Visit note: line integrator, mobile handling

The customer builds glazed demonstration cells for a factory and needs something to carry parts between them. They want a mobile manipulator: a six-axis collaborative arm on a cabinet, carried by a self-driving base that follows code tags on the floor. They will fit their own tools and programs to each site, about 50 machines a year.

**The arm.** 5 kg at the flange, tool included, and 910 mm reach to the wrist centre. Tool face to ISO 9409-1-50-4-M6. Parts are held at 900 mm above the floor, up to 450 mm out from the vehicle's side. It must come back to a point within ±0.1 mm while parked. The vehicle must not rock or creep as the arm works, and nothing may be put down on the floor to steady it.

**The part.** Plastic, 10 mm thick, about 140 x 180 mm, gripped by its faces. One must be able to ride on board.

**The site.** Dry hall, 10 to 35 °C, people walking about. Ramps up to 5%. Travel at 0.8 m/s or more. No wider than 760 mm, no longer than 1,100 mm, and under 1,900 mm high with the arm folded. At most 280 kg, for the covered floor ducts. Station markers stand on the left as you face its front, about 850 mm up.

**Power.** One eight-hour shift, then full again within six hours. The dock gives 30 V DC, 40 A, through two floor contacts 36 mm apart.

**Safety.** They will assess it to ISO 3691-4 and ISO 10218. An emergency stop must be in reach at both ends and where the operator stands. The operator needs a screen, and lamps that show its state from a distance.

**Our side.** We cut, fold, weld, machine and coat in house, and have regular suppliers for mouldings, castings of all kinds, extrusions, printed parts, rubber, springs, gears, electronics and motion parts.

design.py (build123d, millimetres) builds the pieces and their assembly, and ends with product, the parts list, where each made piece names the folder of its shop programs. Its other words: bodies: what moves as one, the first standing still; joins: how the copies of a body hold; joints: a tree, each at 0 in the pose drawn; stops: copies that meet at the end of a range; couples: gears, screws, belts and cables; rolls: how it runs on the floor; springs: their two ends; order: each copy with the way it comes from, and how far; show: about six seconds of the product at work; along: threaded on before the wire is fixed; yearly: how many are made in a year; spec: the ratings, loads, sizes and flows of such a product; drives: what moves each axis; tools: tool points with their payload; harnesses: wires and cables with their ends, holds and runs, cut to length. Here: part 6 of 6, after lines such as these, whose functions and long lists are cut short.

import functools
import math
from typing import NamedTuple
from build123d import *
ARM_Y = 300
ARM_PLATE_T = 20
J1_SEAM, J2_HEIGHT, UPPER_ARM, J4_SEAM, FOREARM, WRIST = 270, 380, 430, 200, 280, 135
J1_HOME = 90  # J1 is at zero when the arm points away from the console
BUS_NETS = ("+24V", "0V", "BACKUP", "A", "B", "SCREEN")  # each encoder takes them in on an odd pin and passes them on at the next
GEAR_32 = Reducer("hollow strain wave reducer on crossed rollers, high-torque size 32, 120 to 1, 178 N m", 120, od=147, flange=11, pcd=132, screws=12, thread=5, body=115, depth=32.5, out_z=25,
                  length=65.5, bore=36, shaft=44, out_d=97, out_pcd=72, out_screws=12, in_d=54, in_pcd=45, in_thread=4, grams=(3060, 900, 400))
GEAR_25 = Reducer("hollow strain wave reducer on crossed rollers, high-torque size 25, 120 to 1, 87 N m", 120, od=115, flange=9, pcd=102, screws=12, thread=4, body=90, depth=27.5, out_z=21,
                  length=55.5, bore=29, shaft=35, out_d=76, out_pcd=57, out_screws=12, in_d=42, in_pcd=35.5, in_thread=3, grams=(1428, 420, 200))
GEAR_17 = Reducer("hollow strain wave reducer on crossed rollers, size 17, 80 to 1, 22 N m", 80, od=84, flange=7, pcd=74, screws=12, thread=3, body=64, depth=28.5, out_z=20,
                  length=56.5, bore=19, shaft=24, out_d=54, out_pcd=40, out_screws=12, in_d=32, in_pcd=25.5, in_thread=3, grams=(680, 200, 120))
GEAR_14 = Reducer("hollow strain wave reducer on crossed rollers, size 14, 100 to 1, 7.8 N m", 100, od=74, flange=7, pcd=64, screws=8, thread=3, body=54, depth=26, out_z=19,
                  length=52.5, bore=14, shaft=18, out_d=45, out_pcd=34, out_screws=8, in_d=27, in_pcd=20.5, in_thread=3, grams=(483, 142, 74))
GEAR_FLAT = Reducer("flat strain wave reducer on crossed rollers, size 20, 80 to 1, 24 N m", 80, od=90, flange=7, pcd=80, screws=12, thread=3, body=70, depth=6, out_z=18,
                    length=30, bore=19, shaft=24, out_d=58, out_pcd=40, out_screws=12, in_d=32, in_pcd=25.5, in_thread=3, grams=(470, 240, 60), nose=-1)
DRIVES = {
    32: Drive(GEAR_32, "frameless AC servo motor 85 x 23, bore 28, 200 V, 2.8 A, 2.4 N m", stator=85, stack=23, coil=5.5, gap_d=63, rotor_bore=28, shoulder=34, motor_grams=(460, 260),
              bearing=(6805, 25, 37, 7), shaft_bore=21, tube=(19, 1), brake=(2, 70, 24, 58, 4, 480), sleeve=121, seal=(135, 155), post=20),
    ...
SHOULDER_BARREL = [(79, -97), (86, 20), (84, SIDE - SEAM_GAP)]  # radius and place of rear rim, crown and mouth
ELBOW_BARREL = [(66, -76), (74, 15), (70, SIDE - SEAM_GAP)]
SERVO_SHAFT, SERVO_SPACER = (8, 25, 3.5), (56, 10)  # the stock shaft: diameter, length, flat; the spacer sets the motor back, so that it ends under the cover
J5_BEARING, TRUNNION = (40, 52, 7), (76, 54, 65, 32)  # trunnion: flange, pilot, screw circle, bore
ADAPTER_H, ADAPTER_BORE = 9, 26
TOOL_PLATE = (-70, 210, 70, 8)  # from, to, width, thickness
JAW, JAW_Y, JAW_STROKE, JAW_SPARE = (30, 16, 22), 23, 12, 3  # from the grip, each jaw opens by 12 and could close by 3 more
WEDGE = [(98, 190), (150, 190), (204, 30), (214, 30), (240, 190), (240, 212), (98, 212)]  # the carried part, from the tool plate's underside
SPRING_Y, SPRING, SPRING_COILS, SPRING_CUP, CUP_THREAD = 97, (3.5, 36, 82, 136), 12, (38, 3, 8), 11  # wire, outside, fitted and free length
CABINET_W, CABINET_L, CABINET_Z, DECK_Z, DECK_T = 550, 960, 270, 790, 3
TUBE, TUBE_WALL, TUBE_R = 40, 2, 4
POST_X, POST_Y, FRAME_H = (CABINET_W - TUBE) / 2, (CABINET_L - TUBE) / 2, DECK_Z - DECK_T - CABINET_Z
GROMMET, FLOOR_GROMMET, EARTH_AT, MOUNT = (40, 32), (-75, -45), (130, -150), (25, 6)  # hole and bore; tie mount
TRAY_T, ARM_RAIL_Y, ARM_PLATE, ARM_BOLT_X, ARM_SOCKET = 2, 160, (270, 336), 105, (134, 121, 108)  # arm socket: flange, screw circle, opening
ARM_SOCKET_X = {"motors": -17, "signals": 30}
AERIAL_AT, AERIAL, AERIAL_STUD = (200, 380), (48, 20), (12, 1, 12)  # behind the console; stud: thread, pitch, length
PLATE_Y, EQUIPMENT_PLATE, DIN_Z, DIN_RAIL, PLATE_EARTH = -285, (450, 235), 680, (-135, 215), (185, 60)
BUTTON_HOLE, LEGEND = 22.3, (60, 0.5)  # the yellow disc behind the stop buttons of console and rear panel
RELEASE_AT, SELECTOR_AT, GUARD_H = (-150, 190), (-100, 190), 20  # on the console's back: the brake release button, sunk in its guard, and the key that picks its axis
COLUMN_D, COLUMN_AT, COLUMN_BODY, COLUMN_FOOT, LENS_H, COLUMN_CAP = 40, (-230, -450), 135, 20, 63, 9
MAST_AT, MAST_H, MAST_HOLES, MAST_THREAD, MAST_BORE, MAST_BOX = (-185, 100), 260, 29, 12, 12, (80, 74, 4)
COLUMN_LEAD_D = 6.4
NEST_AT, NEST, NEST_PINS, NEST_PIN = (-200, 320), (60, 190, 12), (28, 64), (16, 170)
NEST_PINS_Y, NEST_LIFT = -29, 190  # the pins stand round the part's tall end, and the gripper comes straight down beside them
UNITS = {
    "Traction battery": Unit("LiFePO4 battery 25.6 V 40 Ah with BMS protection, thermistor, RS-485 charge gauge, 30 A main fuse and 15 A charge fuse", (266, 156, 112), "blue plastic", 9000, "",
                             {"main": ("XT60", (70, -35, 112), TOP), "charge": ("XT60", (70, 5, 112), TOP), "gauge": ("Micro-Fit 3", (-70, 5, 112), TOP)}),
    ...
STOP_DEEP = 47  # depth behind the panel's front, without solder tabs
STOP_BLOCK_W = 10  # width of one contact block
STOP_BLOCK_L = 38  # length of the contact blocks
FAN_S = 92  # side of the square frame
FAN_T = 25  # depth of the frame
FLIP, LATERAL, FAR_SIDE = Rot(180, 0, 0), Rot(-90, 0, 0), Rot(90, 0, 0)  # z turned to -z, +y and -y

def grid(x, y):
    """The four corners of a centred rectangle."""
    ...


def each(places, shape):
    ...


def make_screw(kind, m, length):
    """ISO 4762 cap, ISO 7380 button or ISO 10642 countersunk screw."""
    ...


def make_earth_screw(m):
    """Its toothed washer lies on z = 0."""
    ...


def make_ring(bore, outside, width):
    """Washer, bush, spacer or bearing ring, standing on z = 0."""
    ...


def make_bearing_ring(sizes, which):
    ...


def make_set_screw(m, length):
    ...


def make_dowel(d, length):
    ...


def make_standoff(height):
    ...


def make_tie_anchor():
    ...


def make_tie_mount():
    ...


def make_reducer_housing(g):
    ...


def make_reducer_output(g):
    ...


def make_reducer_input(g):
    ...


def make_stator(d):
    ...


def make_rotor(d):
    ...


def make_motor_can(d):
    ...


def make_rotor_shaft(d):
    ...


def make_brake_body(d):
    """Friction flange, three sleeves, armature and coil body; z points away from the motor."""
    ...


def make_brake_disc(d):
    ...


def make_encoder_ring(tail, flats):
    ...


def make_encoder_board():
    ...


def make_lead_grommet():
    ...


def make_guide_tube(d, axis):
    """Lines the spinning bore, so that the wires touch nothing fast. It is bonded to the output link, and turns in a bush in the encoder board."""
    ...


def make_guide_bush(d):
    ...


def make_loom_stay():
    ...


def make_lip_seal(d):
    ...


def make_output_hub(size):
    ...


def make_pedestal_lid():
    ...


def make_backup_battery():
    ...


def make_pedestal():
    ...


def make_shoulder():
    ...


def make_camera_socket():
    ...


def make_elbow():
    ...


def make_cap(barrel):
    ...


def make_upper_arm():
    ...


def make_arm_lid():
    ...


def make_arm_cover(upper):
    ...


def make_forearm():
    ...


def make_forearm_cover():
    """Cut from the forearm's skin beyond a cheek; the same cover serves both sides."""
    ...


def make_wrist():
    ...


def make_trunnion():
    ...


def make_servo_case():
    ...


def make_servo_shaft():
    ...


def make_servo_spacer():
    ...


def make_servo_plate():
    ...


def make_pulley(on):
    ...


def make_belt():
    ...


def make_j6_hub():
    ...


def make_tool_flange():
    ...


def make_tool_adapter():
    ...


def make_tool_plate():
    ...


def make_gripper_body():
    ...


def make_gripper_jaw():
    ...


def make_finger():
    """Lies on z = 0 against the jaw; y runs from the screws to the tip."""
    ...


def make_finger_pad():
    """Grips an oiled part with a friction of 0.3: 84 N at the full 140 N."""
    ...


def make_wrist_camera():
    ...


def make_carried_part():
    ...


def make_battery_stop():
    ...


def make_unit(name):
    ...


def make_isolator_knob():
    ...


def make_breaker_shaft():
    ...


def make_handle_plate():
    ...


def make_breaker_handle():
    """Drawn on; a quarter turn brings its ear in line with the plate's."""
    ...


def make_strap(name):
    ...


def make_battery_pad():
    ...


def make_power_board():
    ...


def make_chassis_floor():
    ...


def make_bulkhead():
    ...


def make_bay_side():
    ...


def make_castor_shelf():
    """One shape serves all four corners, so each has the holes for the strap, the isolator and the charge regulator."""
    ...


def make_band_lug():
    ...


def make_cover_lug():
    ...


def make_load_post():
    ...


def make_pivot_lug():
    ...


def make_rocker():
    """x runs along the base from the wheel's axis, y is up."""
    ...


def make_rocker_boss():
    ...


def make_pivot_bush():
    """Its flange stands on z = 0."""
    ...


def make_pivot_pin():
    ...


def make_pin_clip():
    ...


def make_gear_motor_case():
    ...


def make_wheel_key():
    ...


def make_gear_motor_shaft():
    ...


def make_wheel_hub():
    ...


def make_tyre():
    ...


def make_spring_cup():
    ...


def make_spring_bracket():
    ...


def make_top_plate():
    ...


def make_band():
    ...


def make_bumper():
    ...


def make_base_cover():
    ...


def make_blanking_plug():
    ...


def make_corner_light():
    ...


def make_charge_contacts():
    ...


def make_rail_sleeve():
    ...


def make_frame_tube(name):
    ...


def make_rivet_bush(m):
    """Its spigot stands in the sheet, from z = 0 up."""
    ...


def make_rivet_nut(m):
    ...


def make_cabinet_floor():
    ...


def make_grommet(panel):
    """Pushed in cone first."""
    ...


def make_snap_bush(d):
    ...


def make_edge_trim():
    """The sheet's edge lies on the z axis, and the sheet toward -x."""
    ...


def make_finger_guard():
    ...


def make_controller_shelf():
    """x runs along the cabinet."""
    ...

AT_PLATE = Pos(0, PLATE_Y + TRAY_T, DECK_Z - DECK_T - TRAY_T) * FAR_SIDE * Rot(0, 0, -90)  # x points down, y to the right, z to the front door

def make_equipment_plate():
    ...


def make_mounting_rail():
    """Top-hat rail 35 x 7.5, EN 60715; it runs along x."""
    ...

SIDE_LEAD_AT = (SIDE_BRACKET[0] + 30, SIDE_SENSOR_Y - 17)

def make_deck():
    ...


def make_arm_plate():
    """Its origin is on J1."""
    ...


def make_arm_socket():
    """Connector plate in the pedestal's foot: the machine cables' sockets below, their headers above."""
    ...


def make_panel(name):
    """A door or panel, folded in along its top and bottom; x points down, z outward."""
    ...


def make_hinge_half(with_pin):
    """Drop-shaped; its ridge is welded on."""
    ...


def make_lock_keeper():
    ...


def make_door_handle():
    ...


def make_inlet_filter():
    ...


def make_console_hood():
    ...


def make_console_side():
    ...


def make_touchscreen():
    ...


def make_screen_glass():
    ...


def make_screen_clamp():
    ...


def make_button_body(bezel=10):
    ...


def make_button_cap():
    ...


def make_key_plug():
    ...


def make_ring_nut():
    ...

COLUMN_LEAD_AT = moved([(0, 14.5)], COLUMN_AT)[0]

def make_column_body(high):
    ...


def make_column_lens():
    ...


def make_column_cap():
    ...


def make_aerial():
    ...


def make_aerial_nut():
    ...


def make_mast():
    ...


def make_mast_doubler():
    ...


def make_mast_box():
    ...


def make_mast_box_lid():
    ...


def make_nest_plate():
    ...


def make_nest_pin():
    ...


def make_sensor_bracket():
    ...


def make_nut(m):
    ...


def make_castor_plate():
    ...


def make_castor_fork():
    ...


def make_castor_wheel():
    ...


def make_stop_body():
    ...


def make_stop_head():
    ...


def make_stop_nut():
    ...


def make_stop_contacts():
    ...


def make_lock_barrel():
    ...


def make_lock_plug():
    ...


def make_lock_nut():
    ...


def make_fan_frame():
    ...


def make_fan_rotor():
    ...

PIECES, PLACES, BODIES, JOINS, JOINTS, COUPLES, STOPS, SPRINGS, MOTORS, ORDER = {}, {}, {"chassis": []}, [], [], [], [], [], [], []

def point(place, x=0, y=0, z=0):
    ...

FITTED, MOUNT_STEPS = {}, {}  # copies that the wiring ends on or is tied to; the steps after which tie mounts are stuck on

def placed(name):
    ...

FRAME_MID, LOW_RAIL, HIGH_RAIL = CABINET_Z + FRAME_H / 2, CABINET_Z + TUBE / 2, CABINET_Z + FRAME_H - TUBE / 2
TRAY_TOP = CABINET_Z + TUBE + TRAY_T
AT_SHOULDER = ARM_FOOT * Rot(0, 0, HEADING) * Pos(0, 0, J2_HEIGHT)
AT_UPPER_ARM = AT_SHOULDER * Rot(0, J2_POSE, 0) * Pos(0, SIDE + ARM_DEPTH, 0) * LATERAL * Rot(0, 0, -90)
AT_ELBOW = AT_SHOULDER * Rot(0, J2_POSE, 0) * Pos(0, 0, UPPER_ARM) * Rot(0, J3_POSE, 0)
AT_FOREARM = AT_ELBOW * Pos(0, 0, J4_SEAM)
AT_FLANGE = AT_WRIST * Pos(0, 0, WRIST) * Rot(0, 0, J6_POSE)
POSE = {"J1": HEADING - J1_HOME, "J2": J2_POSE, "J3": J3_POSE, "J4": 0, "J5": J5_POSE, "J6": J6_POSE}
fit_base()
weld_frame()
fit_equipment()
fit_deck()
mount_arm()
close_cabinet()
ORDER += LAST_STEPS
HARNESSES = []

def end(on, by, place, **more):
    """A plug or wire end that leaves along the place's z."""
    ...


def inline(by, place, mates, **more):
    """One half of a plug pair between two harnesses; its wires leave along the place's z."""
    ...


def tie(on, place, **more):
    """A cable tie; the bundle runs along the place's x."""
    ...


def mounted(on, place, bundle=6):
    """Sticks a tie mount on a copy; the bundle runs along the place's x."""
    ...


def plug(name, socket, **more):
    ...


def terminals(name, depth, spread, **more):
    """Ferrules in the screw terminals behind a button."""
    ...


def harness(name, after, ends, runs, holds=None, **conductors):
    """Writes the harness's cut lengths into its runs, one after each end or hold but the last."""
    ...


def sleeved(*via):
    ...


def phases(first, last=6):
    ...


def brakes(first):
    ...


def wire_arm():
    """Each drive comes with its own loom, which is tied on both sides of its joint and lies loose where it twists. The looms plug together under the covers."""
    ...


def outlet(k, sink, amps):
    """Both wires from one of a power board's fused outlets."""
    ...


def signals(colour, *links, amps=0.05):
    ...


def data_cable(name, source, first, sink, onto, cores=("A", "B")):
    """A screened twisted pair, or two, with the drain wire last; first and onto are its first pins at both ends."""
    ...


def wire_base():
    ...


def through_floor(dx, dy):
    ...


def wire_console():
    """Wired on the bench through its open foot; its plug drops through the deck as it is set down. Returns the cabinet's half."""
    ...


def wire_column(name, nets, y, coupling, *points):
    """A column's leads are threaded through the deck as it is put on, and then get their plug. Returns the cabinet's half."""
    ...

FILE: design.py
def wire_controls():
    behind, under = Pos(0, PLATE_Y + TRAY_T, 0) * LATERAL, Pos(0, 0, DECK_Z - DECK_T)
    front, rear = ("GREEN", "AMBER", "0V"), ("RED", "MIDDLE", "TOP", "0V")
    holds = {f"bar {k}": tie("Equipment plate-1", AT_PLATE * Pos(EQUIPMENT_PLATE[1] - TRAY_T - r, x, 57) * Rot(0, 0, 90)) for k, (x, r) in enumerate(((-160, 8), (-90, 8), (40, 8), (105, 5)), 1)}
    holds.update({"fans": mounted("Arm rail-1", Pos(-30, POST_Y - TUBE / 2, HIGH_RAIL - 3) * FAR_SIDE * Rot(0, 0, 90), 4), "back": mounted("Equipment plate-1", Pos(-170, 0, 580) * behind, 10),
                  **{f"deck {k}": mounted("Deck-1", under * Pos(-200, y, 0) * FLIP * Rot(0, 0, 90), 8) for k, y in enumerate((-170, -10, 370), 1)}})
    ends = {"breaker": plug("Battery breaker-1", "aux"), "converter": plug("Converter-1", "io"), "inlet": {"board": "Power board-2", "ref": "J1"}, "outlets": {"board": "Power board-2", "ref": "J2"},
            "router": plug("Router-1", "io"), "plc": plug("PLC-1", "io"), "safety": plug("Safety controller-1", "io"), "K1": plug("Contactor-1", "io", keyed="coding pin 1"), "K2": plug("Contactor-2", "io", keyed="coding pin 2"),
            "controller": plug("Arm controller-1", "stop"), "guards": plug("Safety controller-1", "guards"), "sensor": plug("Side sensor-1", "io", fitted_in_place=True),
            "inverter": plug("Inverter-1", "remote"), "rear stop": terminals("Stop button contacts-4", STOP_DEEP, STOP_TERMINALS), "pack": plug("Arm battery-1", "gauge"), "console": wire_console(), **{name: inline(by, place, f"Base signals.{name}") for name, (by, place) in LINKS.items()},
            "front column": wire_column("Front column", front, 13, Pos(-215, -420, DECK_Z - 85), [*COLUMN_LEAD_AT, DECK_Z - DECK_T], [-228, -433, 750]),
            "rear column": wire_column("Rear column", rear, 0, Pos(MAST_AT[0] + 10, MAST_AT[1] - 45, DECK_Z - 35) * LATERAL, [*MAST_AT, DECK_Z + MAST_H], [*MAST_AT, DECK_Z]),
            **{f"fan {k}": end(f"Fan frame-{k}", "JST XH 2", placed(f"Fan frame-{k}") * Pos(0, 0.2 - FAN_S / 2, FAN_T / 2) * FAR_SIDE, keyed="either fits") for k in (1, 2)}}
    runs = [{"via": ["bar 1", "bar 2", "bar 3"], "cover": "spiral"}, ["bar 1", [-195, -345, 600], "inlet"], sleeved("bar 2", [-145, -350, 590], [-158, -350, 665], "outlets"), ["bar 1", "converter"], ["bar 2", "router"],
            ["bar 3", [62, -358, 578], [22, -362, 590], "plc"], ["bar 3", "safety", "bar 4"], ["bar 3", "guards"], ["bar 4", "K1"], ["bar 4", "K2"],
            sleeved("bar 1", [-243, -325, 570], [-238, -268, 580], "back", [-80, -230, 565], [0, -80, 520], "controller"), sleeved("back", [-90, -200, 545], [5, -115, 485], "breaker"),
            sleeved("back", [-115, -200, 540], [-90, -80, 470], "link"), sleeved("back", [-120, -195, 545], [-100, -58, 480], "vehicle"), sleeved("back", [-125, -190, 535], [-125, -40, 400], [-80, 45, 370], "inverter"),
            ["back", [-130, -225, 560], [-155, -175, 505], "pack"], sleeved("bar 1", [-215, -375, 600], [-190, -375, 690], "console"), sleeved("bar 1", [-222, -380, 590], "front column"),
            sleeved("back", [-140, -255, 630], [-195, -235, 755], "deck 1", "deck 2", [-200, ARM_RAIL_Y, 725], "deck 3"), sleeved("deck 2", "rear column"),
            sleeved("deck 3", [-175, 415, 770], [*SIDE_LEAD_AT, DECK_Z], [-200, 465, 815], [-290, 500, 855], "sensor"), sleeved("deck 3", [-170, 398, 775], [-50, 425, 782], "fans", [-35, 455, 675], "fan 2"), sleeved("fans", [15, 455, 670], "fan 1"),
            sleeved("deck 3", [-198, 402, 738], "rear stop")]
    wires = [["BAT+", "breaker.1", "converter.1", "AWG18 red", 3], ["BAT-", "breaker.2", "converter.2", "AWG18 black", 3], ["+24V", "converter.3", "inlet.1", "AWG18 red", 2.5], ["0V", "converter.4", "inlet.2", "AWG18 blue", 2.5]]
    for k, sink, amps in ((1, "plc", 0.7), (2, "safety", 0.6), (3, "router", 0.25), (5, "sensor", 0.1), (6, "fan 1", 0.15), (7, "fan 2", 0.15)):
        wires += outlet(k, sink, amps)
    sources = ["outlets.4", "outlets.12", "safety.7", "link.5", "safety.8", "link.7", *[f"plc.{n}" for n in range(10, 14)], "safety.20", "safety.21", "outlets.8", "safety.19", *[f"controller.{n}" for n in range(6, 12)]]
    wires += [[net, source, f"console.{n}", f"AWG22 {colour}", 0.4 if name == "screen" else 0.05] for n, (source, (name, colour, net)) in enumerate(zip(sources, CONSOLE_PINS), 1)]
    lamps = [f"{name} column.{n + 1}" for name, nets in (("front", front), ("rear", rear)) for n in range(len(nets))]
    wires += signals("grey", *[(net, f"plc.{n}", sink) for n, (net, sink) in enumerate(zip(front + rear, lamps), 3)], ("MARKER", "plc.14", "sensor.3"))
    wires += signals("green", ("DOCKED", "plc.15", "guards.16"), ("TRIPPED", "guards.17", "plc.16"), ("INVERTER ON", "plc.17", "inverter.1"))
    wires += signals("blue", ("0V", "outlets.16", "link.11"), ("0V", "safety.24", "controller.3"), ("0V", "plc.18", "inverter.2"))
    wires += signals("white", ("MIRROR OUT", "safety.22", "K1.3"), ("MIRROR LINK", "K1.4", "K2.3"), ("MIRROR", "K2.4", "safety.23"))
    for n in (1, 2, 3, 4):  # two wires of each kind for each end of the base
        wires += signals("violet", (f"OSSD {n}", f"safety.{2 + n}", f"link.{n}")) + signals("brown", (f"EDGE {n}", f"guards.{n}", f"link.{11 + n}")) + signals("white", (f"FIELD {n}", f"guards.{8 + n}", f"vehicle.{2 + n}"))
    for k in (1, 2):  # the two stop channels
        wires += signals("yellow", (f"STOP {k}d", f"link.{4 + 2 * k}", f"rear stop.{2 * k - 1}"), (f"STOP {k}e", f"rear stop.{2 * k}", f"safety.{8 + k}"))
        wires += signals("orange", (f"SS1 {k}", f"guards.{6 + k}", f"vehicle.{k}"), (f"STO {k}", f"safety.{10 + k}", f"link.{8 + k}"),
                         (f"ARM STOP {k}", f"safety.{12 + k}", f"controller.{k}"), (f"GUARD STOP {k}", f"guards.{4 + k}", f"controller.{3 + k}"))
        wires += signals("brown", (f"K{k}+", f"safety.{14 + k}", f"K{k}.1"), (f"K{k}-", f"safety.{16 + k}", f"K{k}.2"), amps=0.17)
    harness("Controls", "@deck", ends, runs, holds, wires=wires, cables=[data_cable("CAN", "vehicle", 7, "guards", 13, "HL"), data_cable("GAUGE", "plc", 19, "pack", 1)])
    ends = {"inverter": plug("Inverter-1", "ac"), "K1": plug("Contactor-1", "poles", keyed="coding pin 1"), "K2": plug("Contactor-2", "poles", keyed="coding pin 2"), "controller": plug("Arm controller-1", "mains", keyed="coding pin 3"),
            "control": plug("Arm controller-1", "control"), "earth": end(FITTED["earth"], "ring M5", Pos(*EARTH_AT, TRAY_TOP) * Rot(0, -90, 0)),
            "plate": end(FITTED["plate earth"], "ring M5", AT_PLATE * Plane((*PLATE_EARTH, 0), x_dir=(0, 0, -1), z_dir=(0, 1, 0)).location)}
    holds = {"floor": mounted("Cabinet floor-1", Pos(90, -60, TRAY_TOP) * Rot(0, 0, 90), 8), "back": mounted("Equipment plate-1", Pos(170, 0, 600) * behind, 8), "fork": {"at": [215, -430, 670], "along": [1, 0, 0]}}
    links = [(f"{pole}{k}", f"{a}.{n + shift}", f"{b}.{n}", colour) for k, (a, shift, b) in enumerate((("inverter", 0, "K1"), ("K1", 2, "K2"), ("K2", 2, "controller")), 1) for n, (pole, colour) in enumerate((("L", "brown"), ("N", "blue")), 1)]
    harness("Mains", "@deck", ends, [sleeved("inverter", [-10, 25, 355], [80, -10, 345], "floor", [90, -170, 400], [105, -215, 560], "back", [228, -266, 602], [242, -305, 612], [236, -400, 655], "fork"), ["fork", "K1"], ["fork", "K2"], ["floor", [92, -135, 320], "earth"],
                                     sleeved("back", [115, -225, 590], [100, -90, 515], "controller"), sleeved("back", [110, -228, 585], [65, -90, 515], "control"), ["back", "plate"]], holds,
            wires=[[net, a, b, f"1.5 mm2 600 V {colour}", 4.4] for net, a, b, colour in links]
            + [[f"CONTROL {pole}", f"inverter.{3 + n}", f"control.{n}", f"1.5 mm2 600 V {colour}", 0.6] for n, pole, colour in ((1, "L", "brown"), (2, "N", "blue"))]
            + [["PE", a, b, "1.5 mm2 600 V green-yellow"] for a, b in (("inverter.3", "earth.1"), ("earth.1", "plate.1"), ("plate.1", "controller.3"))])


def wire_cabinet():
    def heavy(name, source, sink, *points):
        harness(name, "@shelf", {"source": plug(*source), "load": plug(*sink)}, [["source", *points, "load"]],
                wires=[["BAT+", "source.1", "load.1", "25 mm2 flex red", 48], ["BAT-", "source.2", "load.2", "25 mm2 flex black", 48]])

    def ready_made(name, kind, d, amps, source, sink, *points, after="@deck"):
        harness(name, after, {"source": source, "load": sink}, [["source", *points, "load"]], cables=[{"kind": kind, "d": d, "from": "source", "to": "load", "amps": amps}])

    heavy("Battery lead", ("Arm battery-1", "main"), ("Battery breaker-1", "in"), [-143, -113, 372])
    heavy("Inverter lead", ("Battery breaker-1", "out"), ("Inverter-1", "dc"), [168, -60, 378], [105, -15, 378])
    for socket, s, d, amps, contact in (("motors", -1, 12, 2.8, 16), ("signals", 1, 9, 2.3, 7)):
        foot = Pos(ARM_SOCKET_X[socket], ARM_Y, DECK_Z - DECK_T) * FLIP * Rot(0, 0, 90)
        ready_made(f"Machine cable for {socket}", "screened machine cable", d, amps, plug("Arm controller-1", socket, amps=contact),
                   end("Arm socket-1", UNITS["Arm controller"].sockets[socket][0], foot, amps=contact), [s * 170, -160, 580], [s * 150, -60, 655], [s * 30, 210, 630], after="@arm")
    for port, sink, points in (("plc", plug("PLC-1", "lan"), [[-20, -435, 675]]), ("screen", end("Touchscreen-1", "RJ45", SCREEN_BACK * Pos(-30, 40, 0)), [[-55, -420, 745], [0, -345, 790], [55, -255, 815]]),
                               ("arm", plug("Arm controller-1", "lan"), [[-50, -445, 610], [-55, -350, 530], [-60, -150, 525]]),
                               ("base", plug("Navigation computer-1", "lan", after="Safety scanner-1"), [[-80, -430, 590], [-80, -350, 530], [-72, -90, 500], *through_floor(0, 8)[::-1], [-90, -130, 225]])):
        ready_made(f"Ethernet {port}", "Cat6", 5, 0.1, plug("Router-1", port, after="@deck"), sink, *points, after=FITTED["console"] if port == "screen" else "@deck")
    x, under = AERIAL_AT[0], DECK_Z - DECK_T
    holds = {f"deck {k}": mounted("Deck-1", Pos(a, y, under) * FLIP * Rot(0, 0, turn), 3) for k, (a, y, turn) in enumerate(((x, 270, 90), (x, 50, 90), (x, -170, 90), (110, -318, 0)), 1)}
    harness("Aerial lead", "@deck", {"aerial": end("Aerial-1", "lead", placed("Aerial-1") * Pos(0, 0, -AERIAL_STUD[2]) * FLIP), "router": plug("Router-1", "aerial", exit=[1, 0, 0], row=[0, 1, 0])},
            [["aerial", [x, 345, 748], "deck 1", [x, ARM_RAIL_Y, 735], "deck 2", "deck 3", [225, -235, 700], [236, -283, 632], [215, -322, 690], "deck 4", "router"]], holds,
            cables=[{"kind": "coax", "d": 2.8, "from": "router", "to": "aerial", "amps": 0.05}])
    wire_controls()


# Supply rails, and what hangs on each:
#   traction pack, 25.6 V, 19 A ("Traction"): the isolator, and behind it ("Driver supply") the wheel driver, which runs both wheel motors with their brakes and encoders ("Right motor", "Left motor")
#   the isolator's fused outlet, 2.2 A ("Base supply"): power board 1, and from it ("Base signals", "Front cover", "Rear cover") the vehicle computer, floor camera, two scanners and four corner lights
#   its second outlet, 0.05 A ("Breaker release"): the undervoltage release of the arm pack's breaker, so one padlock on the isolator kills both packs; the breaker also has its own handle outside
#   charge shoes, 30 V, 35 A ("Charging"): the regulator, which gives the packs 10 A ("Traction charge") and 25 A ("Arm charge"); no current flows back, so the shoes are dead off the dock and the packs stay apart
#   arm pack, 25.6 V, 48 A ("Battery lead", "Inverter lead"): the 63 A breaker, then the inverter
#   inverter, 230 V ("Mains"): 0.6 A straight to the arm controller's control supply, and 4.4 A by contactors K1 and K2 in series to its amplifiers
#   earth: by the cabinet's floor and the equipment plate to the controller, and on in unbroken AWG18, through every parting, past a screw on each motor can, on the upper arm and on the forearm
#   controller's six amplifiers, 325 V link, 0.5 to 2.8 A and 4.2 A at peak ("Machine cable for motors", the looms): the motors of J1 to J6, through plugs for 500 V and 5 A or more
#   controller's 24 V, 3.1 A of 4 ("Machine cable for signals", the looms): six brakes, each on its own output, 2.1 A; six encoders, 0.24 A; the gripper on the IO-Link card, 0.6 A; the camera on the single-pair Ethernet card, 0.13 A over its pair ("Camera loop")
#   backup pack, 6 V, 0.1 mA ("J1 loom"): the turn counters of all six encoders while the controller is off, for 20 months in all; it is changed with the controller on
#   converter, 24 V, 2.5 A ("Controls"): power board 2, and from it the PLC ("Front column", "Rear column", start button), safety controller, router, screen ("Console"), side sensor and both fans
# Both packs report their charge, and the vehicle docks at 20%. There the PLC switches the inverter off; the converter takes 3 A, and the 22 A left fill the empty arm pack in 5.5 h.
# Twist along the axes: J1 240 degrees in 245 mm, J2 148 in 164, J3 150 in 154, J4 200 in 208, all under the 1000 a metre that a 1.8 mm pair bears; J6 200 in 120, with loose wires that bear 2000.
# The feedback pair carries the encoders alone: one call and six answers at 8 Mbit/s take 40 us, so each amplifier has its rotor's angle at 16 kHz.
# Scanners and switching edges make a guard stop: SS1 has the wheel driver ramp down at 1.3 m/s2, STO follows after 1 s, and the arm slows down and stands monitored under power.
# The safety controller has both wheels' speed and direction from the driver, and picks each scanner's field: 0.75 m ahead at 1 m/s (0.13 overhang, 0.12 response, 0.38 braking, 0.1 spare), 0.25 m at 0.1 m/s, and 0.05 m more at the rear for the panel's stop button.
# Both fields reach beyond the cabinet's overhang. The trailing scanner is muted, so the vehicle can back away, and the warning fields have the computer slow down first.
# The flanks aren't scanned: the vehicle turns on the spot with its corners at 0.3 m/s at most, and wherever people can come alongside the arm works at a monitored 250 mm/s.
# The four stop buttons lie in series in two channels: the drives slow down, then the safety controller drops K1, K2 and the wheel driver's torque, and the brakes close. Controller and encoders stay on.
# While the release button is held, the controller then pulses the one brake that the key selects, with that motor's windings shorted: J1 swings aside under no load, and the other five hold.
COLOURS = ("brown", "black", "grey", "yellow", "orange", "red", "blue", "white", "green")
STOP_TERMINALS = grid(STOP_BLOCK_L - 10, STOP_BLOCK_W)
LINKS = {name: (by, Pos(FLOOR_GROMMET[0] + x, FLOOR_GROMMET[1] + y, TRAY_TOP + 70))  # the plug pairs at which the cabinet lifts off the base
         for name, by, x, y in (("link", "Micro-Fit 2x8", -6, -7), ("vehicle", "Micro-Fit 2x5", -14, 9))}
CONSOLE_PINS = [("screen", "red", "24V_4"), ("screen", "blue", "0V"), *[("stop", "yellow", f"STOP {k}{side}") for k in (1, 2) for side in "ab"], *[("start", "grey", net) for net in ("START OUT", "START", "READY", "0V")],
                ("reset", "white", "RESET OUT"), ("reset", "white", "RESET"), ("mode", "white", "24V_8"), ("mode", "white", "MODE"), ("release", "white", "RELEASE OUT"), ("release", "white", "RELEASE"),
                *[("axis", "green", f"AXIS {bit}") for bit in ("OUT", 1, 2, 4)]]  # the console's plug, pin by pin: what it leads to, colour, net
SCREEN_BACK = placed("Touchscreen-1") * Pos(0, 0, -44) * FLIP
GRIPPER_NETS, CAMERA_PAIR = ("TOOL L+", "TOOL L-", "TOOL CQ"), ("CAM D+", "CAM D-", "CAM SCREEN")
PAIRS = {BUS_NETS[3:]: (0.03, 0.03, 0), CAMERA_PAIR: (0.13, 0.13, 0)}  # screened twisted pairs, and the amps in their cores and drain wire
AXIS_WIRES = {"J1": (22, 2.8, 0.45), "J2": (22, 2.8, 0.45), "J3": (24, 1.6, 0.45), "J4": (26, 0.9, 0.25), "J5": (26, 0.9, 0.26), "J6": (26, 0.5, 0.2)}  # AWG and amps of the phases, amps of the brake
ENCODER_AMPS = 0.04
OUTBOARD = Rot(0, 90, 90)  # along the upper arm
PARTINGS = {  # the two looms, the body and the step at which they are plugged together; each plug pair with its place and nets. Those in the upper arm pass through the guide tubes.
    "shoulder": (("J1", "J2"), "shoulder", "@J2 cartridge", {"power": ("Micro-Fit 2x8", AT_SHOULDER * Pos(-42, -100, 8), phases(2) + ["PE"]),
                                                             "signals": ("DF11 2x9", AT_SHOULDER * Pos(44, -100, 8), [*BUS_NETS, *brakes(2), *GRIPPER_NETS, *CAMERA_PAIR])}),
    "arm": (("J2", "J3"), "upper arm", "@J3 guide", {"power": ("Micro-Fit 2x4", AT_UPPER_ARM * Pos(220, -29, -8) * OUTBOARD, phases(3, 4) + ["PE"]),
                                                     "wrist power": ("Micro-Fit 2x3", AT_UPPER_ARM * Pos(220, -11, -8) * OUTBOARD, phases(5)),
                                                     "signals": ("DF11 2x5", AT_UPPER_ARM * Pos(220, 7, -8) * OUTBOARD, [*BUS_NETS, *brakes(3)]),
                                                     "tool": ("DF11 2x3", AT_UPPER_ARM * Pos(220, 24, -8) * OUTBOARD, GRIPPER_NETS)}),
    "elbow": (("J3", "J4"), "elbow", "@J4 cartridge", {"power": ("Micro-Fit 2x5", AT_ELBOW * Pos(-38, -84, -6), phases(4) + ["PE"]),
                                                       "signals": ("DF11 2x6", AT_ELBOW * Pos(36, -84, -6), [*BUS_NETS, *brakes(4), *GRIPPER_NETS])}),
    "wrist": (("J4", "J6"), "forearm", "@J6 cartridge", {"power": ("Micro-Fit 2x2", AT_FOREARM * Pos(-14, -72, 175), phases(6) + ["PE"]),
                                                         "signals": ("DF11 2x7", AT_FOREARM * Pos(5, -72, 175), [*BUS_NETS, *brakes(6), *GRIPPER_NETS, *CAMERA_PAIR])}),
}
CUT_LENGTHS = {  # free lengths, run by run
    "Traction": [250, 412, 180], "Driver supply": [220], "Base supply": [185, 470, 135], "Right motor": [220, 200, 245], "Left motor": [220, 215, 260], "Breaker release": [270, 410],
    "Charging": [100, 220], "Traction charge": [220], "Arm charge": [350, 540], "Front cover": [470, 145, 145, 145, 185, 100, 115], "Rear cover": [470, 145, 145, 145, 200, 115, 100],
    "Base signals": [130, 220, 380, 370, 200, 225, 315, 395, 160, 150, 100, 300, 25, 255, 160, 150, 100, 170, 25], "Battery lead": [105], "Inverter lead": [240], "Machine cable for motors": [745],
    "Machine cable for signals": [735], "Ethernet plc": [155], "Ethernet screen": [380], "Ethernet arm": [565], "Ethernet base": [950], "Aerial lead": [140, 250, 230, 455, 185],
    "Console": [140, 260, 130, 140, 355, 260, 210, 210, 285], "Front column": [100], "Rear column": [420],
    "Controls": [75, 135, 130, 200, 90, 80, 135, 85, 85, 95, 90, 125, 230, 355, 345, 345, 370, 480, 210, 240, 210, 290, 170, 415, 70, 290, 205, 145, 170, 115],
    "Mains": [240, 430, 260, 105, 55, 115, 315, 330, 135], "J1 brake": [45], "J1 loom": [90, 135, 115, 45, 50, 165, 320, 32, 70, 80], "J2 brake": [45], "Camera lead 1": [100],
    "J2 loom": [115, 105, 75, 90, 90, 300, 95, 65, 145, 145, 150, 155], "J3 brake": [45], "J3 loom": [115, 95, 70, 145, 145, 150, 155, 270, 70, 80], "Camera lead 2": [150], "J4 brake": [45],
    "J4 loom": [115, 75, 50, 105, 105, 100, 250, 90, 50, 60, 36, 50, 50], "J5 motor": [70, 70, 30], "J5 brake": [45], "J6 brake": [45], "J6 loom": [95, 70, 45, 36, 36, 128, 7, 235, 50, 120], "Camera loop": [770],
}

wire_base()
wire_cabinet()
wire_arm()


def over_nest(lift):
    """The joint moves that hold the carried part so far above its seat in the nest."""
    x, y = NEST_AT[0], NEST_AT[1] + (WEDGE[-1][0] + WEDGE[-2][0]) / 2 - ARM_Y
    out, up = math.hypot(x, y), NEST[2] + lift + WEDGE[-1][1] + TOOL_PLATE[3] + ADAPTER_H + WRIST - ARM_PLATE_T - J2_HEIGHT
    fore, span, heading = J4_SEAM + FOREARM, math.hypot(out, up), math.degrees(math.atan2(y, x))
    elbow = math.degrees(math.acos((span ** 2 - UPPER_ARM ** 2 - fore ** 2) / (2 * UPPER_ARM * fore)))
    shoulder = math.degrees(math.atan2(out, up) - math.acos((span ** 2 + UPPER_ARM ** 2 - fore ** 2) / (2 * UPPER_ARM * span)))
    angles = {"J1": heading - J1_HOME, "J2": shoulder, "J3": elbow, "J5": 180 - shoulder - elbow, "J6": heading - 90}
    return {axis: round(angle - POSE[axis], 2) for axis, angle in angles.items()}


NEST_WAY = [over_nest(0.5 + NEST_LIFT * k / 5) for k in range(6)]
RAISED = {"J2": 25, "J3": -25, "J5": 0}

if __name__ == "__main__":
    assembly = Compound(children=[
        *each(PLACES["Chassis floor"], make_chassis_floor()),  # Chassis floor
        *each(PLACES["Bulkhead"], make_bulkhead()),  # Bulkhead
        *each(PLACES["Bay side"], make_bay_side()),  # Bay side
        *each(PLACES["Castor shelf"], make_castor_shelf()),  # Castor shelf
        *each(PLACES["Load post"], make_load_post()),  # Load post
        *each(PLACES["Cover lug"], make_cover_lug()),  # Cover lug
        *each(PLACES["Band lug"], make_band_lug()),  # Band lug
        *each(PLACES["Pivot lug"], make_pivot_lug()),  # Pivot lug
        *each(PLACES["Grommet 5"], make_grommet(5)),  # Grommet 5
        *each(PLACES["Castor plate"], make_castor_plate()),  # Castor plate
        *each(PLACES["Castor fork"], make_castor_fork()),  # Castor fork
        *each(PLACES["Castor wheel"], make_castor_wheel()),  # Castor wheel
        *each(PLACES["Rocker"], make_rocker()),  # Rocker
        *each(PLACES["Rocker boss"], make_rocker_boss()),  # Rocker boss
        *each(PLACES["Pivot bush"], make_pivot_bush()),  # Pivot bush
        *each(PLACES["Gear motor case"], make_gear_motor_case()),  # Gear motor case
        *each(PLACES["Gear motor shaft"], make_gear_motor_shaft()),  # Gear motor shaft
        *each(PLACES["Spring cup"], make_spring_cup()),  # Spring cup
        *each(PLACES["Pivot pin"], make_pivot_pin()),  # Pivot pin
        *each(PLACES["Pin clip"], make_pin_clip()),  # Pin clip
        *each(PLACES["Wheel key"], make_wheel_key()),  # Wheel key
        *each(PLACES["Wheel hub"], make_wheel_hub()),  # Wheel hub
        *each(PLACES["Tyre"], make_tyre()),  # Tyre
        *each(PLACES["Wheel washer"], make_ring(8.4, 30, 3)),  # Wheel washer
        *each(PLACES["Wheel spring"], make_ring(SPRING[1] - 2 * SPRING[0], SPRING[1], SPRING[2])),  # Wheel spring
        *each(PLACES["Spring bracket"], make_spring_bracket()),  # Spring bracket
        *each(PLACES["Nut M6"], make_nut(6)),  # Nut M6
        *each(PLACES["Charge contacts"], make_charge_contacts()),  # Charge contacts
        *each(PLACES["Standoff M3x12"], make_standoff(12)),  # Standoff M3x12
        *each(PLACES["Power board"], make_power_board()),  # Power board
        *each(PLACES["Battery stop"], make_battery_stop()),  # Battery stop
        *each(PLACES["Battery pad"], make_battery_pad()),  # Battery pad
        *each(PLACES["Traction battery"], make_unit("Traction battery")),  # Traction battery
        *each(PLACES["Wheel driver"], make_unit("Wheel driver")),  # Wheel driver
        *each(PLACES["Navigation computer"], make_unit("Navigation computer")),  # Navigation computer
        *each(PLACES["Floor camera"], make_unit("Floor camera")),  # Floor camera
        *each(PLACES["Traction battery strap"], make_strap("Traction battery")),  # Traction battery strap
        *each(PLACES["Charge regulator"], make_unit("Charge regulator")),  # Charge regulator
        *each(PLACES["Base isolator"], make_unit("Base isolator")),  # Base isolator
        *each(PLACES["Isolator knob"], make_isolator_knob()),  # Isolator knob
        *each(PLACES["Safety scanner"], make_unit("Safety scanner")),  # Safety scanner
        *each(PLACES["Band"], make_band()),  # Band
        *each(PLACES["Bumper"], make_bumper()),  # Bumper
        *each(PLACES["Base cover"], make_base_cover()),  # Base cover
        *each(PLACES["Corner light"], make_corner_light()),  # Corner light
        *each(PLACES["Blanking plug"], make_blanking_plug()),  # Blanking plug
        *each(PLACES["Stop button body"], make_stop_body()),  # Stop button body
        *each(PLACES["Stop button head"], make_stop_head()),  # Stop button head
        *each(PLACES["Stop button nut"], make_stop_nut()),  # Stop button nut
        *each(PLACES["Stop button contacts"], make_stop_contacts()),  # Stop button contacts
        *each(PLACES["Top plate"], make_top_plate()),  # Top plate
        *each(PLACES["Foot rail"], make_frame_tube("Foot rail")),  # Foot rail
        *each(PLACES["Long rail"], make_frame_tube("Long rail")),  # Long rail
        *each(PLACES["Rail sleeve"], make_rail_sleeve()),  # Rail sleeve
        *each(PLACES["Hinge post"], make_frame_tube("Hinge post")),  # Hinge post
        *each(PLACES["Panel post"], make_frame_tube("Panel post")),  # Panel post
        *each(PLACES["Corner post"], make_frame_tube("Corner post")),  # Corner post
        *each(PLACES["End rail"], make_frame_tube("End rail")),  # End rail
        *each(PLACES["Arm rail"], make_frame_tube("Arm rail")),  # Arm rail
        *each(PLACES["Hinge pin half"], make_hinge_half(True)),  # Hinge pin half
        *each(PLACES["Lock keeper"], make_lock_keeper()),  # Lock keeper
        *each(PLACES["Rivet nut M5"], make_rivet_nut(5)),  # Rivet nut M5
        *each(PLACES["Rivet nut M4"], make_rivet_nut(4)),  # Rivet nut M4
        *each(PLACES["Cabinet floor"], make_cabinet_floor()),  # Cabinet floor
        *each(PLACES["Rivet bush M5"], make_rivet_bush(5)),  # Rivet bush M5
        *each(PLACES["Rivet bush M4"], make_rivet_bush(4)),  # Rivet bush M4
        *each(PLACES["Grommet 2"], make_grommet(2)),  # Grommet 2
        *each(PLACES["Arm battery"], make_unit("Arm battery")),  # Arm battery
        *each(PLACES["Battery breaker"], make_unit("Battery breaker")),  # Battery breaker
        *each(PLACES["Inverter"], make_unit("Inverter")),  # Inverter
        *each(PLACES["Arm battery strap"], make_strap("Arm battery")),  # Arm battery strap
        *each(PLACES["Controller shelf"], make_controller_shelf()),  # Controller shelf
        *each(PLACES["Arm controller"], make_unit("Arm controller")),  # Arm controller
        *each(PLACES["Deck"], make_deck()),  # Deck
        *each(PLACES["Equipment plate"], make_equipment_plate()),  # Equipment plate
        *each(PLACES["Rivet bush M3"], make_rivet_bush(3)),  # Rivet bush M3
        *each(PLACES["Mounting rail"], make_mounting_rail()),  # Mounting rail
        *each(PLACES["Converter"], make_unit("Converter")),  # Converter
        *each(PLACES["Router"], make_unit("Router")),  # Router
        *each(PLACES["PLC"], make_unit("PLC")),  # PLC
        *each(PLACES["Safety controller"], make_unit("Safety controller")),  # Safety controller
        *each(PLACES["Contactor"], make_unit("Contactor")),  # Contactor
        *each(PLACES["Edge trim"], make_edge_trim()),  # Edge trim
        *each(PLACES["Snap bush 12"], make_snap_bush(MAST_BORE)),  # Snap bush 12
        *each(PLACES["Snap bush 6"], make_snap_bush(COLUMN_LEAD_D)),  # Snap bush 6
        *each(PLACES["Front column body"], make_column_body(COLUMN_BODY)),  # Front column body
        *each(PLACES["Column lens green"], make_column_lens()),  # Column lens green
        *each(PLACES["Column lens amber"], make_column_lens()),  # Column lens amber
        *each(PLACES["Front column cap"], make_column_cap()),  # Front column cap
        *each(PLACES["Console hood"], make_console_hood()),  # Console hood
        *each(PLACES["Console side"], make_console_side()),  # Console side
        *each(PLACES["Touchscreen"], make_touchscreen()),  # Touchscreen
        *each(PLACES["Screen glass"], make_screen_glass()),  # Screen glass
        *each(PLACES["Screen clamp"], make_screen_clamp()),  # Screen clamp
        *each(PLACES["Stop legend"], make_ring(BUTTON_HOLE, *LEGEND)),  # Stop legend
        *each(PLACES["Start button body"], make_button_body()),  # Start button body
        *each(PLACES["Start button cap"], make_button_cap()),  # Start button cap
        *each(PLACES["Ring nut"], make_ring_nut()),  # Ring nut
        *each(PLACES["Reset button body"], make_button_body()),  # Reset button body
        *each(PLACES["Reset button cap"], make_button_cap()),  # Reset button cap
        *each(PLACES["Mode switch body"], make_button_body()),  # Mode switch body
        *each(PLACES["Mode switch key"], make_key_plug()),  # Mode switch key
        *each(PLACES["Release button body"], make_button_body(GUARD_H)),  # Release button body
        *each(PLACES["Release button cap"], make_button_cap()),  # Release button cap
        *each(PLACES["Axis selector body"], make_button_body()),  # Axis selector body
        *each(PLACES["Axis selector key"], make_key_plug()),  # Axis selector key
        *each(PLACES["Mast"], make_mast()),  # Mast
        *each(PLACES["Mast doubler"], make_mast_doubler()),  # Mast doubler
        *each(PLACES["Mast box"], make_mast_box()),  # Mast box
        *each(PLACES["Mast box lid"], make_mast_box_lid()),  # Mast box lid
        *each(PLACES["Rear column body"], make_column_body(COLUMN_FOOT)),  # Rear column body
        *each(PLACES["Column lens red"], make_column_lens()),  # Column lens red
        *each(PLACES["Column lens middle"], make_column_lens()),  # Column lens middle
        *each(PLACES["Column lens top"], make_column_lens()),  # Column lens top
        *each(PLACES["Rear column cap"], make_column_cap()),  # Rear column cap
        *each(PLACES["Aerial"], make_aerial()),  # Aerial
        *each(PLACES["Aerial nut"], make_aerial_nut()),  # Aerial nut
        *each(PLACES["Nest plate"], make_nest_plate()),  # Nest plate
        *each(PLACES["Nest pin"], make_nest_pin()),  # Nest pin
        *each(PLACES["Sensor bracket"], make_sensor_bracket()),  # Sensor bracket
        *each(PLACES["Side sensor"], make_unit("Side sensor")),  # Side sensor
        *each(PLACES["Arm plate"], make_arm_plate()),  # Arm plate
        *each(PLACES["Dowel 6x20"], make_dowel(6, 20)),  # Dowel 6x20
        *each(PLACES["Arm socket"], make_arm_socket()),  # Arm socket
        *each(PLACES["Pedestal"], make_pedestal()),  # Pedestal
        *each(PLACES["Reducer 32 housing"], make_reducer_housing(GEAR_32)),  # Reducer 32 housing
        *each(PLACES["Reducer 32 output"], make_reducer_output(GEAR_32)),  # Reducer 32 output
        *each(PLACES["Reducer 32 input"], make_reducer_input(GEAR_32)),  # Reducer 32 input
        *each(PLACES["Rotor shaft 32"], make_rotor_shaft(DRIVES[32])),  # Rotor shaft 32
        *each(PLACES["Motor 85 rotor"], make_rotor(DRIVES[32])),  # Motor 85 rotor
        *each(PLACES["Bearing 6805 inner ring"], make_bearing_ring(DRIVES[32].bearing[1:], "inner")),  # Bearing 6805 inner ring
        *each(PLACES["Bearing 6805 outer ring"], make_bearing_ring(DRIVES[32].bearing[1:], "outer")),  # Bearing 6805 outer ring
        *each(PLACES["Motor can 32"], make_motor_can(DRIVES[32])),  # Motor can 32
        *each(PLACES["Motor 85 stator"], make_stator(DRIVES[32])),  # Motor 85 stator
        *each(PLACES["Lead grommet"], make_lead_grommet()),  # Lead grommet
        *each(PLACES["Brake 25 body"], make_brake_body(DRIVES[32])),  # Brake 25 body
        *each(PLACES["Brake 25 disc"], make_brake_disc(DRIVES[32])),  # Brake 25 disc
        *each(PLACES["Encoder ring 25"], make_encoder_ring(DRIVES[32].tail, DRIVES[32].flats)),  # Encoder ring 25
        *each(PLACES["Encoder board"], make_encoder_board()),  # Encoder board
        *each(PLACES["Guide bush 19"], make_guide_bush(DRIVES[32])),  # Guide bush 19
        *each(PLACES["Standoff M3x20"], make_standoff(20)),  # Standoff M3x20
        *each(PLACES["Standoff M3x10"], make_standoff(10)),  # Standoff M3x10
        *each(PLACES["Tie anchor"], make_tie_anchor()),  # Tie anchor
        *each(PLACES["Lip seal 135"], make_lip_seal(DRIVES[32])),  # Lip seal 135
        *each(PLACES["J1 output hub"], make_output_hub(32)),  # J1 output hub
        *each(PLACES["Guide tube 32 long"], make_guide_tube(DRIVES[32], "J1")),  # Guide tube 32 long
        *each(PLACES["Guide tube 32"], make_guide_tube(DRIVES[32], "J2")),  # Guide tube 32
        *each(PLACES["Loom stay"], make_loom_stay()),  # Loom stay
        *each(PLACES["Standoff M3x40"], make_standoff(40)),  # Standoff M3x40
        *each(PLACES["Standoff M3x50"], make_standoff(50)),  # Standoff M3x50
        *each(PLACES["Shoulder housing"], make_shoulder()),  # Shoulder housing
        *each(PLACES["Upper arm"], make_upper_arm()),  # Upper arm
        *each(PLACES["Camera socket"], make_camera_socket()),  # Camera socket
        *each(PLACES["Elbow housing"], make_elbow()),  # Elbow housing
        *each(PLACES["Reducer 25 housing"], make_reducer_housing(GEAR_25)),  # Reducer 25 housing
        *each(PLACES["Reducer 25 output"], make_reducer_output(GEAR_25)),  # Reducer 25 output
        *each(PLACES["Reducer 25 input"], make_reducer_input(GEAR_25)),  # Reducer 25 input
        *each(PLACES["Rotor shaft 25"], make_rotor_shaft(DRIVES[25])),  # Rotor shaft 25
        *each(PLACES["Motor 70 rotor"], make_rotor(DRIVES[25])),  # Motor 70 rotor
        *each(PLACES["Motor can 25"], make_motor_can(DRIVES[25])),  # Motor can 25
        *each(PLACES["Motor 70 stator"], make_stator(DRIVES[25])),  # Motor 70 stator
        *each(PLACES["Elbow brake body"], make_brake_body(DRIVES[25])),  # Elbow brake body
        *each(PLACES["Elbow brake disc"], make_brake_disc(DRIVES[25])),  # Elbow brake disc
        *each(PLACES["Lip seal 105"], make_lip_seal(DRIVES[25])),  # Lip seal 105

        *each(PLACES["Reducer 17 housing"], make_reducer_housing(GEAR_17)),  # Reducer 17 housing
        *each(PLACES["Reducer 17 output"], make_reducer_output(GEAR_17)),  # Reducer 17 output
        *each(PLACES["Reducer 17 input"], make_reducer_input(GEAR_17)),  # Reducer 17 input
        *each(PLACES["Rotor shaft 17"], make_rotor_shaft(DRIVES[17])),  # Rotor shaft 17
        *each(PLACES["Motor 50 rotor"], make_rotor(DRIVES[17])),  # Motor 50 rotor
        *each(PLACES["Bearing 6803 inner ring"], make_bearing_ring(DRIVES[17].bearing[1:], "inner")),  # Bearing 6803 inner ring
        *each(PLACES["Bearing 6803 outer ring"], make_bearing_ring(DRIVES[17].bearing[1:], "outer")),  # Bearing 6803 outer ring
        *each(PLACES["Motor can 17"], make_motor_can(DRIVES[17])),  # Motor can 17
        *each(PLACES["Motor 50 stator"], make_stator(DRIVES[17])),  # Motor 50 stator
        *each(PLACES["Brake 17 body"], make_brake_body(DRIVES[17])),  # Brake 17 body
        *each(PLACES["Brake 17 disc"], make_brake_disc(DRIVES[17])),  # Brake 17 disc
        *each(PLACES["Encoder ring 17"], make_encoder_ring(DRIVES[17].tail, DRIVES[17].flats)),  # Encoder ring 17
        *each(PLACES["Guide bush 12"], make_guide_bush(DRIVES[17])),  # Guide bush 12
        *each(PLACES["Standoff M3x15"], make_standoff(15)),  # Standoff M3x15
        *each(PLACES["Lip seal 90"], make_lip_seal(DRIVES[17])),  # Lip seal 90
        *each(PLACES["Guide tube 25"], make_guide_tube(DRIVES[25], "J3")),  # Guide tube 25
        *each(PLACES["J4 output hub"], make_output_hub(17)),  # J4 output hub
        *each(PLACES["Guide tube 17"], make_guide_tube(DRIVES[17], "J4")),  # Guide tube 17
        *each(PLACES["Forearm"], make_forearm()),  # Forearm
        *each(PLACES["Reducer flat housing"], make_reducer_housing(GEAR_FLAT)),  # Reducer flat housing
        *each(PLACES["Reducer flat output"], make_reducer_output(GEAR_FLAT)),  # Reducer flat output
        *each(PLACES["Reducer flat input"], make_reducer_input(GEAR_FLAT)),  # Reducer flat input
        *each(PLACES["Wrist housing"], make_wrist()),  # Wrist housing
        *each(PLACES["Trunnion"], make_trunnion()),  # Trunnion
        *each(PLACES["Wrist bearing inner ring"], make_bearing_ring(J5_BEARING, "inner")),  # Wrist bearing inner ring
        *each(PLACES["Wrist bearing outer ring"], make_bearing_ring(J5_BEARING, "outer")),  # Wrist bearing outer ring
        *each(PLACES["J5 servo case"], make_servo_case()),  # J5 servo case
        *each(PLACES["J5 servo shaft"], make_servo_shaft()),  # J5 servo shaft
        *each(PLACES["Encoder ring 8"], make_encoder_ring(SERVO_SHAFT[0], 2 * SERVO_SHAFT[2])),  # Encoder ring 8
        *each(PLACES["Servo spacer"], make_servo_spacer()),  # Servo spacer
        *each(PLACES["Servo plate"], make_servo_plate()),  # Servo plate
        *each(PLACES["Motor pulley"], make_pulley("motor")),  # Motor pulley
        *each(PLACES["Set screw M3x10"], make_set_screw(3, 10)),  # Set screw M3x10
        *each(PLACES["Reducer pulley"], make_pulley("reducer")),  # Reducer pulley
        *each(PLACES["Timing belt"], make_belt()),  # Timing belt
        *each(PLACES["Standoff M3x5"], make_standoff(5)),  # Standoff M3x5
        *each(PLACES["Reducer 14 housing"], make_reducer_housing(GEAR_14)),  # Reducer 14 housing
        *each(PLACES["Reducer 14 output"], make_reducer_output(GEAR_14)),  # Reducer 14 output
        *each(PLACES["Reducer 14 input"], make_reducer_input(GEAR_14)),  # Reducer 14 input
        *each(PLACES["Rotor shaft 14"], make_rotor_shaft(DRIVES[14])),  # Rotor shaft 14
        *each(PLACES["Motor 40 rotor"], make_rotor(DRIVES[14])),  # Motor 40 rotor
        *each(PLACES["Bearing 6801 inner ring"], make_bearing_ring(DRIVES[14].bearing[1:], "inner")),  # Bearing 6801 inner ring
        *each(PLACES["Bearing 6801 outer ring"], make_bearing_ring(DRIVES[14].bearing[1:], "outer")),  # Bearing 6801 outer ring
        *each(PLACES["Motor can 14"], make_motor_can(DRIVES[14])),  # Motor can 14
        *each(PLACES["Motor 40 stator"], make_stator(DRIVES[14])),  # Motor 40 stator
        *each(PLACES["Brake 12 body"], make_brake_body(DRIVES[14])),  # Brake 12 body
        *each(PLACES["Brake 12 disc"], make_brake_disc(DRIVES[14])),  # Brake 12 disc
        *each(PLACES["Encoder ring 12"], make_encoder_ring(DRIVES[14].tail, DRIVES[14].flats)),  # Encoder ring 12
        *each(PLACES["Guide bush 7"], make_guide_bush(DRIVES[14])),  # Guide bush 7
        *each(PLACES["Lip seal 63"], make_lip_seal(DRIVES[14])),  # Lip seal 63
        *each(PLACES["J6 output hub"], make_j6_hub()),  # J6 output hub
        *each(PLACES["Tool flange"], make_tool_flange()),  # Tool flange
        *each(PLACES["Guide tube 14"], make_guide_tube(DRIVES[14], "J6")),  # Guide tube 14
        *each(PLACES["Dowel 6x26"], make_dowel(6, 26)),  # Dowel 6x26
        *each(PLACES["Tool adapter"], make_tool_adapter()),  # Tool adapter
        *each(PLACES["Tool plate"], make_tool_plate()),  # Tool plate
        *each(PLACES["Gripper body"], make_gripper_body()),  # Gripper body
        *each(PLACES["Gripper jaw"], make_gripper_jaw()),  # Gripper jaw
        *each(PLACES["Wrist camera"], make_wrist_camera()),  # Wrist camera
        *each(PLACES["Finger"], make_finger()),  # Finger
        *each(PLACES["Finger pad"], make_finger_pad()),  # Finger pad
        *each(PLACES["Carried part"], make_carried_part()),  # Carried part
        *each(PLACES["Pedestal lid"], make_pedestal_lid()),  # Pedestal lid
        *each(PLACES["Backup battery"], make_backup_battery()),  # Backup battery
        *each(PLACES["Shoulder cap"], make_cap(SHOULDER_BARREL)),  # Shoulder cap
        *each(PLACES["Elbow cap"], make_cap(ELBOW_BARREL)),  # Elbow cap
        *each(PLACES["Upper arm lid"], make_arm_lid()),  # Upper arm lid
        *each(PLACES["Lower arm cover"], make_arm_cover(False)),  # Lower arm cover
        *each(PLACES["Upper arm cover"], make_arm_cover(True)),  # Upper arm cover
        *each(PLACES["Forearm cover"], make_forearm_cover()),  # Forearm cover
        *each(PLACES["Front door"], make_panel("Front door")),  # Front door
        *each(PLACES["Hinge socket half"], make_hinge_half(False)),  # Hinge socket half
        *each(PLACES["Lock barrel"], make_lock_barrel()),  # Lock barrel
        *each(PLACES["Lock nut"], make_lock_nut()),  # Lock nut
        *each(PLACES["Inlet filter"], make_inlet_filter()),  # Inlet filter
        *each(PLACES["Lock plug"], make_lock_plug()),  # Lock plug
        *each(PLACES["Side door"], make_panel("Side door")),  # Side door
        *each(PLACES["Door handle"], make_door_handle()),  # Door handle
        *each(PLACES["Rear panel"], make_panel("Rear panel")),  # Rear panel
        *each(PLACES["Fan frame"], make_fan_frame()),  # Fan frame
        *each(PLACES["Fan rotor"], make_fan_rotor()),  # Fan rotor
        *each(PLACES["Finger guard"], make_finger_guard()),  # Finger guard
        *each(PLACES["Nut M4"], make_nut(4)),  # Nut M4
        *each(PLACES["Right panel"], make_panel("Right panel")),  # Right panel
        *each(PLACES["Breaker shaft"], make_breaker_shaft()),  # Breaker shaft
        *each(PLACES["Handle plate"], make_handle_plate()),  # Handle plate
        *each(PLACES["Breaker handle"], make_breaker_handle()),  # Breaker handle
        *each(PLACES["Tie mount"], make_tie_mount()),  # Tie mount
        *each(PLACES["Earth screw M3x8"], make_earth_screw(3)),  # Earth screw M3x8
        *each(PLACES["Earth screw M5x10"], make_earth_screw(5)),  # Earth screw M5x10
        *each(PLACES["Button screw M3x8"], make_screw("Button", 3, 8)),  # Button screw M3x8
        *each(PLACES["Button screw M4x10"], make_screw("Button", 4, 10)),  # Button screw M4x10
        *each(PLACES["Button screw M4x12"], make_screw("Button", 4, 12)),  # Button screw M4x12
        *each(PLACES["Button screw M4x16"], make_screw("Button", 4, 16)),  # Button screw M4x16
        *each(PLACES["Button screw M4x20"], make_screw("Button", 4, 20)),  # Button screw M4x20
        *each(PLACES["Button screw M4x35"], make_screw("Button", 4, 35)),  # Button screw M4x35
        *each(PLACES["Button screw M4x8"], make_screw("Button", 4, 8)),  # Button screw M4x8
        *each(PLACES["Button screw M5x10"], make_screw("Button", 5, 10)),  # Button screw M5x10
        *each(PLACES["Button screw M5x12"], make_screw("Button", 5, 12)),  # Button screw M5x12
        *each(PLACES["Button screw M5x16"], make_screw("Button", 5, 16)),  # Button screw M5x16
        *each(PLACES["Button screw M5x8"], make_screw("Button", 5, 8)),  # Button screw M5x8
        *each(PLACES["Button screw M6x20"], make_screw("Button", 6, 20)),  # Button screw M6x20
        *each(PLACES["Cap screw M3x10"], make_screw("Cap", 3, 10)),  # Cap screw M3x10
        *each(PLACES["Cap screw M3x12"], make_screw("Cap", 3, 12)),  # Cap screw M3x12
        *each(PLACES["Cap screw M3x16"], make_screw("Cap", 3, 16)),  # Cap screw M3x16
        *each(PLACES["Cap screw M3x20"], make_screw("Cap", 3, 20)),  # Cap screw M3x20
        *each(PLACES["Cap screw M3x5"], make_screw("Cap", 3, 5)),  # Cap screw M3x5
        *each(PLACES["Cap screw M3x6"], make_screw("Cap", 3, 6)),  # Cap screw M3x6
        *each(PLACES["Cap screw M3x8"], make_screw("Cap", 3, 8)),  # Cap screw M3x8
        *each(PLACES["Cap screw M4x10"], make_screw("Cap", 4, 10)),  # Cap screw M4x10
        *each(PLACES["Cap screw M4x12"], make_screw("Cap", 4, 12)),  # Cap screw M4x12
        *each(PLACES["Cap screw M4x16"], make_screw("Cap", 4, 16)),  # Cap screw M4x16
        *each(PLACES["Cap screw M4x20"], make_screw("Cap", 4, 20)),  # Cap screw M4x20
        *each(PLACES["Cap screw M4x30"], make_screw("Cap", 4, 30)),  # Cap screw M4x30
        *each(PLACES["Cap screw M4x8"], make_screw("Cap", 4, 8)),  # Cap screw M4x8
        *each(PLACES["Cap screw M5x10"], make_screw("Cap", 5, 10)),  # Cap screw M5x10
        *each(PLACES["Cap screw M5x12"], make_screw("Cap", 5, 12)),  # Cap screw M5x12
        *each(PLACES["Cap screw M5x16"], make_screw("Cap", 5, 16)),  # Cap screw M5x16
        *each(PLACES["Cap screw M5x20"], make_screw("Cap", 5, 20)),  # Cap screw M5x20
        *each(PLACES["Cap screw M5x25"], make_screw("Cap", 5, 25)),  # Cap screw M5x25
        *each(PLACES["Cap screw M6x16"], make_screw("Cap", 6, 16)),  # Cap screw M6x16
        *each(PLACES["Cap screw M6x20"], make_screw("Cap", 6, 20)),  # Cap screw M6x20
        *each(PLACES["Cap screw M6x25"], make_screw("Cap", 6, 25)),  # Cap screw M6x25
        *each(PLACES["Cap screw M8x12"], make_screw("Cap", 8, 12)),  # Cap screw M8x12
        *each(PLACES["Cap screw M8x16"], make_screw("Cap", 8, 16)),  # Cap screw M8x16
        *each(PLACES["Cap screw M8x30"], make_screw("Cap", 8, 30)),  # Cap screw M8x30
        *each(PLACES["Cap screw M8x50"], make_screw("Cap", 8, 50)),  # Cap screw M8x50
        *each(PLACES["Cap screw M8x60"], make_screw("Cap", 8, 60)),  # Cap screw M8x60
        *each(PLACES["Countersunk screw M4x16"], make_screw("Countersunk", 4, 16)),  # Countersunk screw M4x16
        *each(PLACES["Countersunk screw M5x16"], make_screw("Countersunk", 5, 16)),  # Countersunk screw M5x16
        *each(PLACES["Countersunk screw M8x25"], make_screw("Countersunk", 8, 25)),  # Countersunk screw M8x25
    ])

product = {
    "name": "Mobile manipulator: six-axis collaborative arm on a tag-guided base",
    "yearly": 50,
    "pieces": PIECES, "bodies": BODIES, "joins": JOINS, "joints": JOINTS, "couples": COUPLES, "stops": STOPS, "springs": SPRINGS, "drives": MOTORS, "order": ORDER, "harnesses": HARNESSES,
    "rolls": {"along": [0, 1, 0], "wheels": [["right wheel", "Tyre-1"], ["left wheel", "Tyre-2"]] + [[f"castor {k} wheel", f"Castor wheel-{k}"] for k in (1, 2, 3, 4)]},
    "tools": [{"on": "Tool flange-1", "at": point(AT_FLANGE), "payload_kg": 5}],
    "show": [{"move": {"roll": 400}, "seconds": 1.2},
             {"move": {**NEST_WAY[-1], **RAISED}, "seconds": 0.8},
             {"move": NEST_WAY[-1], "seconds": 1},
             *[{"move": pose, "seconds": 0.14, "steady": True} for pose in NEST_WAY[-2::-1]],
             {"move": {"left jaw": JAW_STROKE, "right jaw": JAW_STROKE}, "seconds": 0.4},
             {"move": {"left jaw": 0, "right jaw": 0}, "seconds": 0.4},
             *[{"move": pose, "seconds": 0.14, "steady": True} for pose in NEST_WAY[1:]],
             {"move": RAISED, "seconds": 1},
             {"move": {"J1": -140, "J4": 25, "J6": 90}, "seconds": 1.8},
             {"move": {"J2": 78, "J3": -32, "J4": 0, "J5": -46, "J6": 205}, "seconds": 1.3},
             {"move": {**RAISED, "J6": 90}, "seconds": 1.3},
             {"move": {"J1": 0, "J2": 0, "J3": 0, "J6": 0}, "seconds": 1.8}],
    "spec": {"grams": 224000,
             "size": [685, 1011, 1720], "mates": [["Tool flange-1", "PCD 50"]], "watts": 350, "run_hours": 8,
             "volts": 24},  # the packs' voltage; behind the inverter the arm's controller runs on 230 V
}
